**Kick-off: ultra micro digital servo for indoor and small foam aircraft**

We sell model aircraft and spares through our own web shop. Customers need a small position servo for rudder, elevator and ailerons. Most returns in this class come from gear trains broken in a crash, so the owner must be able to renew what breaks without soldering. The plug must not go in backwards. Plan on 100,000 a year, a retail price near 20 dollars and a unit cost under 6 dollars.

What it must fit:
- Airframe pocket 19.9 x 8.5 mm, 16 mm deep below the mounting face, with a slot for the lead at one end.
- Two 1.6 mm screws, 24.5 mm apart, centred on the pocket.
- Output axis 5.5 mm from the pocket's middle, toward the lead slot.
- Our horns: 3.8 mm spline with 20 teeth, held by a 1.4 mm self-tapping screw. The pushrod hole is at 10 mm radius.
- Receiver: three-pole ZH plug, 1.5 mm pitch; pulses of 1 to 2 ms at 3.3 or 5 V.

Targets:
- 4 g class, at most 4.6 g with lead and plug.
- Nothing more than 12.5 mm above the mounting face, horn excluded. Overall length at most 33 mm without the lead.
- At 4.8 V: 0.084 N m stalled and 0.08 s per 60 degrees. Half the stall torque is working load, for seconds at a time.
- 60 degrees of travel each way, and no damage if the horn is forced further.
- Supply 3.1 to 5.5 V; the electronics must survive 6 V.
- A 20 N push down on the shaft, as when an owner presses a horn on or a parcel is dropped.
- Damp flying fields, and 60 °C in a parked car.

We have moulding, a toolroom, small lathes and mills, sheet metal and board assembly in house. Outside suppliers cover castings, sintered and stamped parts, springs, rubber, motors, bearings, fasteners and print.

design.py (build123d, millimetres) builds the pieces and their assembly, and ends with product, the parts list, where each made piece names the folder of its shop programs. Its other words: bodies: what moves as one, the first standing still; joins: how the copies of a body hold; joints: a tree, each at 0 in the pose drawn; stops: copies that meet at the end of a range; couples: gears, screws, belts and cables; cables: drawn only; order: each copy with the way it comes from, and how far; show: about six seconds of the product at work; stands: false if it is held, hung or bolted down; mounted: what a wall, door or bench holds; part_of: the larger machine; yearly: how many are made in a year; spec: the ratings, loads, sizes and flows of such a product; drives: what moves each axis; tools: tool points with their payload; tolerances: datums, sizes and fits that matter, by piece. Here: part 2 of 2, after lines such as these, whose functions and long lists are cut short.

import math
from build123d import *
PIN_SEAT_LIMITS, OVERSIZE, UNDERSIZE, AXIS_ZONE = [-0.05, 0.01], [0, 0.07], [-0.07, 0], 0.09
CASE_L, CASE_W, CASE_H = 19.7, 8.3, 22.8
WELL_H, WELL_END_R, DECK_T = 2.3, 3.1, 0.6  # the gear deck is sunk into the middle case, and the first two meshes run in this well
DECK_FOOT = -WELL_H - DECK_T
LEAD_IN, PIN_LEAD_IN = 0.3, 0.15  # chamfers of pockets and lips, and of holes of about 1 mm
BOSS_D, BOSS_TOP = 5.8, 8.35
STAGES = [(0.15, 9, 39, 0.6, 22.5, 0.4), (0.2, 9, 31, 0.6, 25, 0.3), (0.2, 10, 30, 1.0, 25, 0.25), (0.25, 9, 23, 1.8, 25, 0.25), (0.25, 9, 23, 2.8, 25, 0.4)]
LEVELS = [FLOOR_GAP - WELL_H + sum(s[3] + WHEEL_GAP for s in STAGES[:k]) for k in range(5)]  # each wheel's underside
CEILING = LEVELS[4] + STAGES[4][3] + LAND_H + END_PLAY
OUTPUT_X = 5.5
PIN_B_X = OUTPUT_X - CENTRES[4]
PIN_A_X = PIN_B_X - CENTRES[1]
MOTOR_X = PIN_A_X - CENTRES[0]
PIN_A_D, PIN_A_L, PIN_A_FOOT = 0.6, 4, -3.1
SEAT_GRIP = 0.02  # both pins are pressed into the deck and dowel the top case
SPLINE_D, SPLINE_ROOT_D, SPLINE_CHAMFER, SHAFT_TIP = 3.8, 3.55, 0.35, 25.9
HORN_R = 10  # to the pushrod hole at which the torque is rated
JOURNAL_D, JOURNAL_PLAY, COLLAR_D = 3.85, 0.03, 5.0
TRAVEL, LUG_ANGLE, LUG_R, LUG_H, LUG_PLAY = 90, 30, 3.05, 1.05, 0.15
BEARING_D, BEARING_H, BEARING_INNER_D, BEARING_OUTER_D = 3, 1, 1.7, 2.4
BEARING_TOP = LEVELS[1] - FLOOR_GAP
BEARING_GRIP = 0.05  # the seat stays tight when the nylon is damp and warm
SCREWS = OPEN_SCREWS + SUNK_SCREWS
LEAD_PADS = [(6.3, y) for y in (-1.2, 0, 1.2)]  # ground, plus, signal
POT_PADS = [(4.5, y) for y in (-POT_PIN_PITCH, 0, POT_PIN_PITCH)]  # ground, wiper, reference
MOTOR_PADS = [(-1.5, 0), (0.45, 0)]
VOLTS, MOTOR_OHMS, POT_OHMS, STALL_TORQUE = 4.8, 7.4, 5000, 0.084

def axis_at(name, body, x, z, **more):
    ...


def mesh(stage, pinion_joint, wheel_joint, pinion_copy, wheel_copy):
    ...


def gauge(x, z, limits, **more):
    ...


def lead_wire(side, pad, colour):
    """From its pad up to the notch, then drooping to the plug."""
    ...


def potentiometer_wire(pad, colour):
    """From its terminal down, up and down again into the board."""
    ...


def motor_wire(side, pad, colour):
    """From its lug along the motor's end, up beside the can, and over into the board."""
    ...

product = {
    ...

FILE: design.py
    "tolerances": {
        "Middle case": {"features": [gauge(PIN_A_X, -WELL_H, PIN_SEAT_LIMITS, d=PIN_A_D - SEAT_GRIP, position=AXIS_ZONE), gauge(PIN_B_X, LEVELS[1], PIN_SEAT_LIMITS, position=AXIS_ZONE),
                                     gauge(OUTPUT_X, BEARING_TOP - BEARING_H / 2, UNDERSIZE, d=BEARING_D - BEARING_GRIP)]},
        "Top case": {"features": [gauge(PIN_A_X, 0, PIN_SEAT_LIMITS), gauge(PIN_B_X, CEILING, PIN_SEAT_LIMITS, position=AXIS_ZONE), gauge(OUTPUT_X, BOSS_TOP, OVERSIZE, d=JOURNAL_D + JOURNAL_PLAY)]},
        **{f"{name} gear": {"features": [gauge(0, LEAD_IN, OVERSIZE)]} for name in ("First", "Second", "Third", "Fourth")},
        "Output gear": {"features": [gauge(0, LEAD_IN, OVERSIZE), gauge(-JOURNAL_D / 2, STAGES[4][3] + LUG_H, UNDERSIZE)]},
    },
    "joints": [
        axis_at("output", "output", OUTPUT_X, CEILING, range=[-TRAVEL, TRAVEL]),  # stop to stop; the pulse commands 60 each way, and the track reads 110
        axis_at("fourth gear", "fourth gear", PIN_B_X, LEVELS[3]),
        axis_at("third gear", "third gear", OUTPUT_X, LEVELS[2]),  # it spins on the potentiometer's shaft, but its ratios count from the case
        axis_at("second gear", "second gear", PIN_B_X, LEVELS[1]),
        axis_at("first gear", "first gear", PIN_A_X, LEVELS[0]),
        axis_at("rotor", "rotor", MOTOR_X, DECK_FOOT),
    ],
    "stops": [{"joint": "output", "at": end, "between": ["Output gear-1", "Top case-1"]} for end in (-TRAVEL, TRAVEL)],
    "couples": [
        mesh(4, "fourth gear", "output", "Fourth gear-1", "Output gear-1"),
        mesh(3, "third gear", "fourth gear", "Third gear-1", "Fourth gear-1"),
        mesh(2, "second gear", "third gear", "Second gear-1", "Third gear-1"),
        mesh(1, "first gear", "second gear", "First gear-1", "Second gear-1"),
        mesh(0, "rotor", "first gear", "Motor pinion-1", "First gear-1"),
    ],
    "drives": [{"joint": "output", "by": ["Motor-1", "Motor rotor-1"], "rated": STALL_TORQUE / 2, "peak": STALL_TORQUE, "speed": 750, "brake": False}],
    "tools": [{"on": "Output gear-1", "at": [OUTPUT_X, -HORN_R, SHAFT_TIP], "payload_kg": 0.43}],
    # Rail: VBAT, 4.8 V (3.1 to 5.5, bears 6) and 0.6 A stalled, from the receiver through the keyed plug (1 A) and the lead's red and brown wires to J1.
    #        It also feeds the controller U1 and the potentiometer, 5 mA, so a high gate stands at its P source's own voltage, and the reading is ratiometric.
    # Motor: from J2 by the blue and red wires, on the bridge Q1 to Q4 (1.4 A). Each gate has its own pin of U1, which leaves 2 microseconds of dead time; R2 and R3 hold the low sides off while U1 starts.
    #        Bridge and lead add 0.6 ohm, which leaves 0.45 mN m; x 292 x 0.64 is the stall torque.
    #        Like others of its class the motor has no heat sensor and bears load for seconds only (2.7 W stalled): U1's program, no part of this design, cuts the duty when the output is blocked for 2 seconds.
    #        Above 4.8 V it also limits the duty to 4.8 V over the supply, which U1 reads against its own reference, as the output wheel bears no more torque.
    # Potentiometer: VBAT, ground and wiper from J3 by the red, black and yellow wires; the wiper goes to U1's converter.
    # Command: a pulse of 1 to 2 ms by the lead's orange wire, through 1 kilohm to U1's timer gate, a TTL input that takes 3.3 and 5 V pulses.
    # It has no brake, fuse, fan or stop button: the receiver's supply limits the current, the powered motor holds the position, and pulling the plug cuts the drive.
    "cables": [
        *[lead_wire(side, pad, colour) for side, pad, colour in zip((-1, 0, 1), LEAD_PADS, ("#5a2f1c", "#c8301a", "#ee6f1a"))],
        *[potentiometer_wire(pad, colour) for pad, colour in zip(POT_PADS, ("black", "yellow", "red"))],
        *[motor_wire(side, pad, colour) for side, pad, colour in zip((-1, 1), MOTOR_PADS, ("blue", "red"))],
    ],
    "order": [
        {"put": ["Middle case-1"]},
        {"group": "motor", "steps": [{"put": ["Motor-1", "Motor rotor-1"]}, {"put": ["Motor pinion-1"], "from": [0, 0, 1], "travel": 3}]},
        {"put": ["@motor"], "from": [0, 0, -1], "travel": 16},  # it and the potentiometer are glued from below, once they are home
        {"put": ["Potentiometer-1", "Potentiometer shaft-1"], "from": [0, 0, -1], "travel": 20},  # from here to the top case, the nest's anvil backs it
        {"put": ["Bearing outer ring-1", "Bearing inner ring-1"], "from": [0, 0, 1], "travel": 10},  # by a flat sleeve on both rings, down to the seat's shoulder
        {"put": ["Gear pin A-1", "Gear pin B-1"], "from": [0, 0, 1], "travel": 8},
        # greased; the output gear goes onto the centred potentiometer's flat, and pulls off again for a new gear set
        *[{"put": [f"{name} gear-1"], "from": [0, 0, 1], "travel": 10} for name in ("First", "Second", "Third", "Fourth", "Output")],
        {"put": ["Top case-1"], "from": [0, 0, 1], "travel": 13},  # spline, lips and pins pilot it in turn, and the pins hold it while the servo is turned over
        {"group": "cover", "steps": [{"put": ["Bottom cover-1"]}, {"put": ["Control board-1"], "from": [0, 0, 1], "travel": 8}]},  # the eight wires are soldered first
        {"put": ["@cover"], "from": [0, 0, -1], "travel": 9},  # the lead is laid in its notch
        {"put": [f"Case screw-{k + 1}" for k in range(len(SCREWS))], "from": [0, 0, -1], "travel": 19},
        {"put": ["Label-1"], "from": [0, 0, 1], "travel": 3},
        {"put": ["Plug-1"], "from": [1, 0, 0], "travel": 5},  # it comes crimped to the lead, which goes in with the board
    ],
    "show": [{"move": {"output": angle}, "seconds": seconds} for angle, seconds in ((60, 1), (-60, 1.5), (30, 1), (-30, 0.8), (60, 1), (0, 0.8))],
    # In use two screws hold it by its tabs; set down on its cover it also stands, to a tilt of 19 degrees
    "part_of": "model aircraft",
    "stands": False,
    "mounted": ["Top case-1"],
    "spec": {"grams": 4.5, "volts": VOLTS, "size": [None, CASE_W, SHAFT_TIP], "loads": [
        {"joint": "output", "newton_metres": STALL_TORQUE},
        {"on": "Output gear-1", "newtons": 1000 * STALL_TORQUE / HORN_R, "way": [1, 0, 0], "at": [OUTPUT_X, 0, SHAFT_TIP]},
    ]},
}
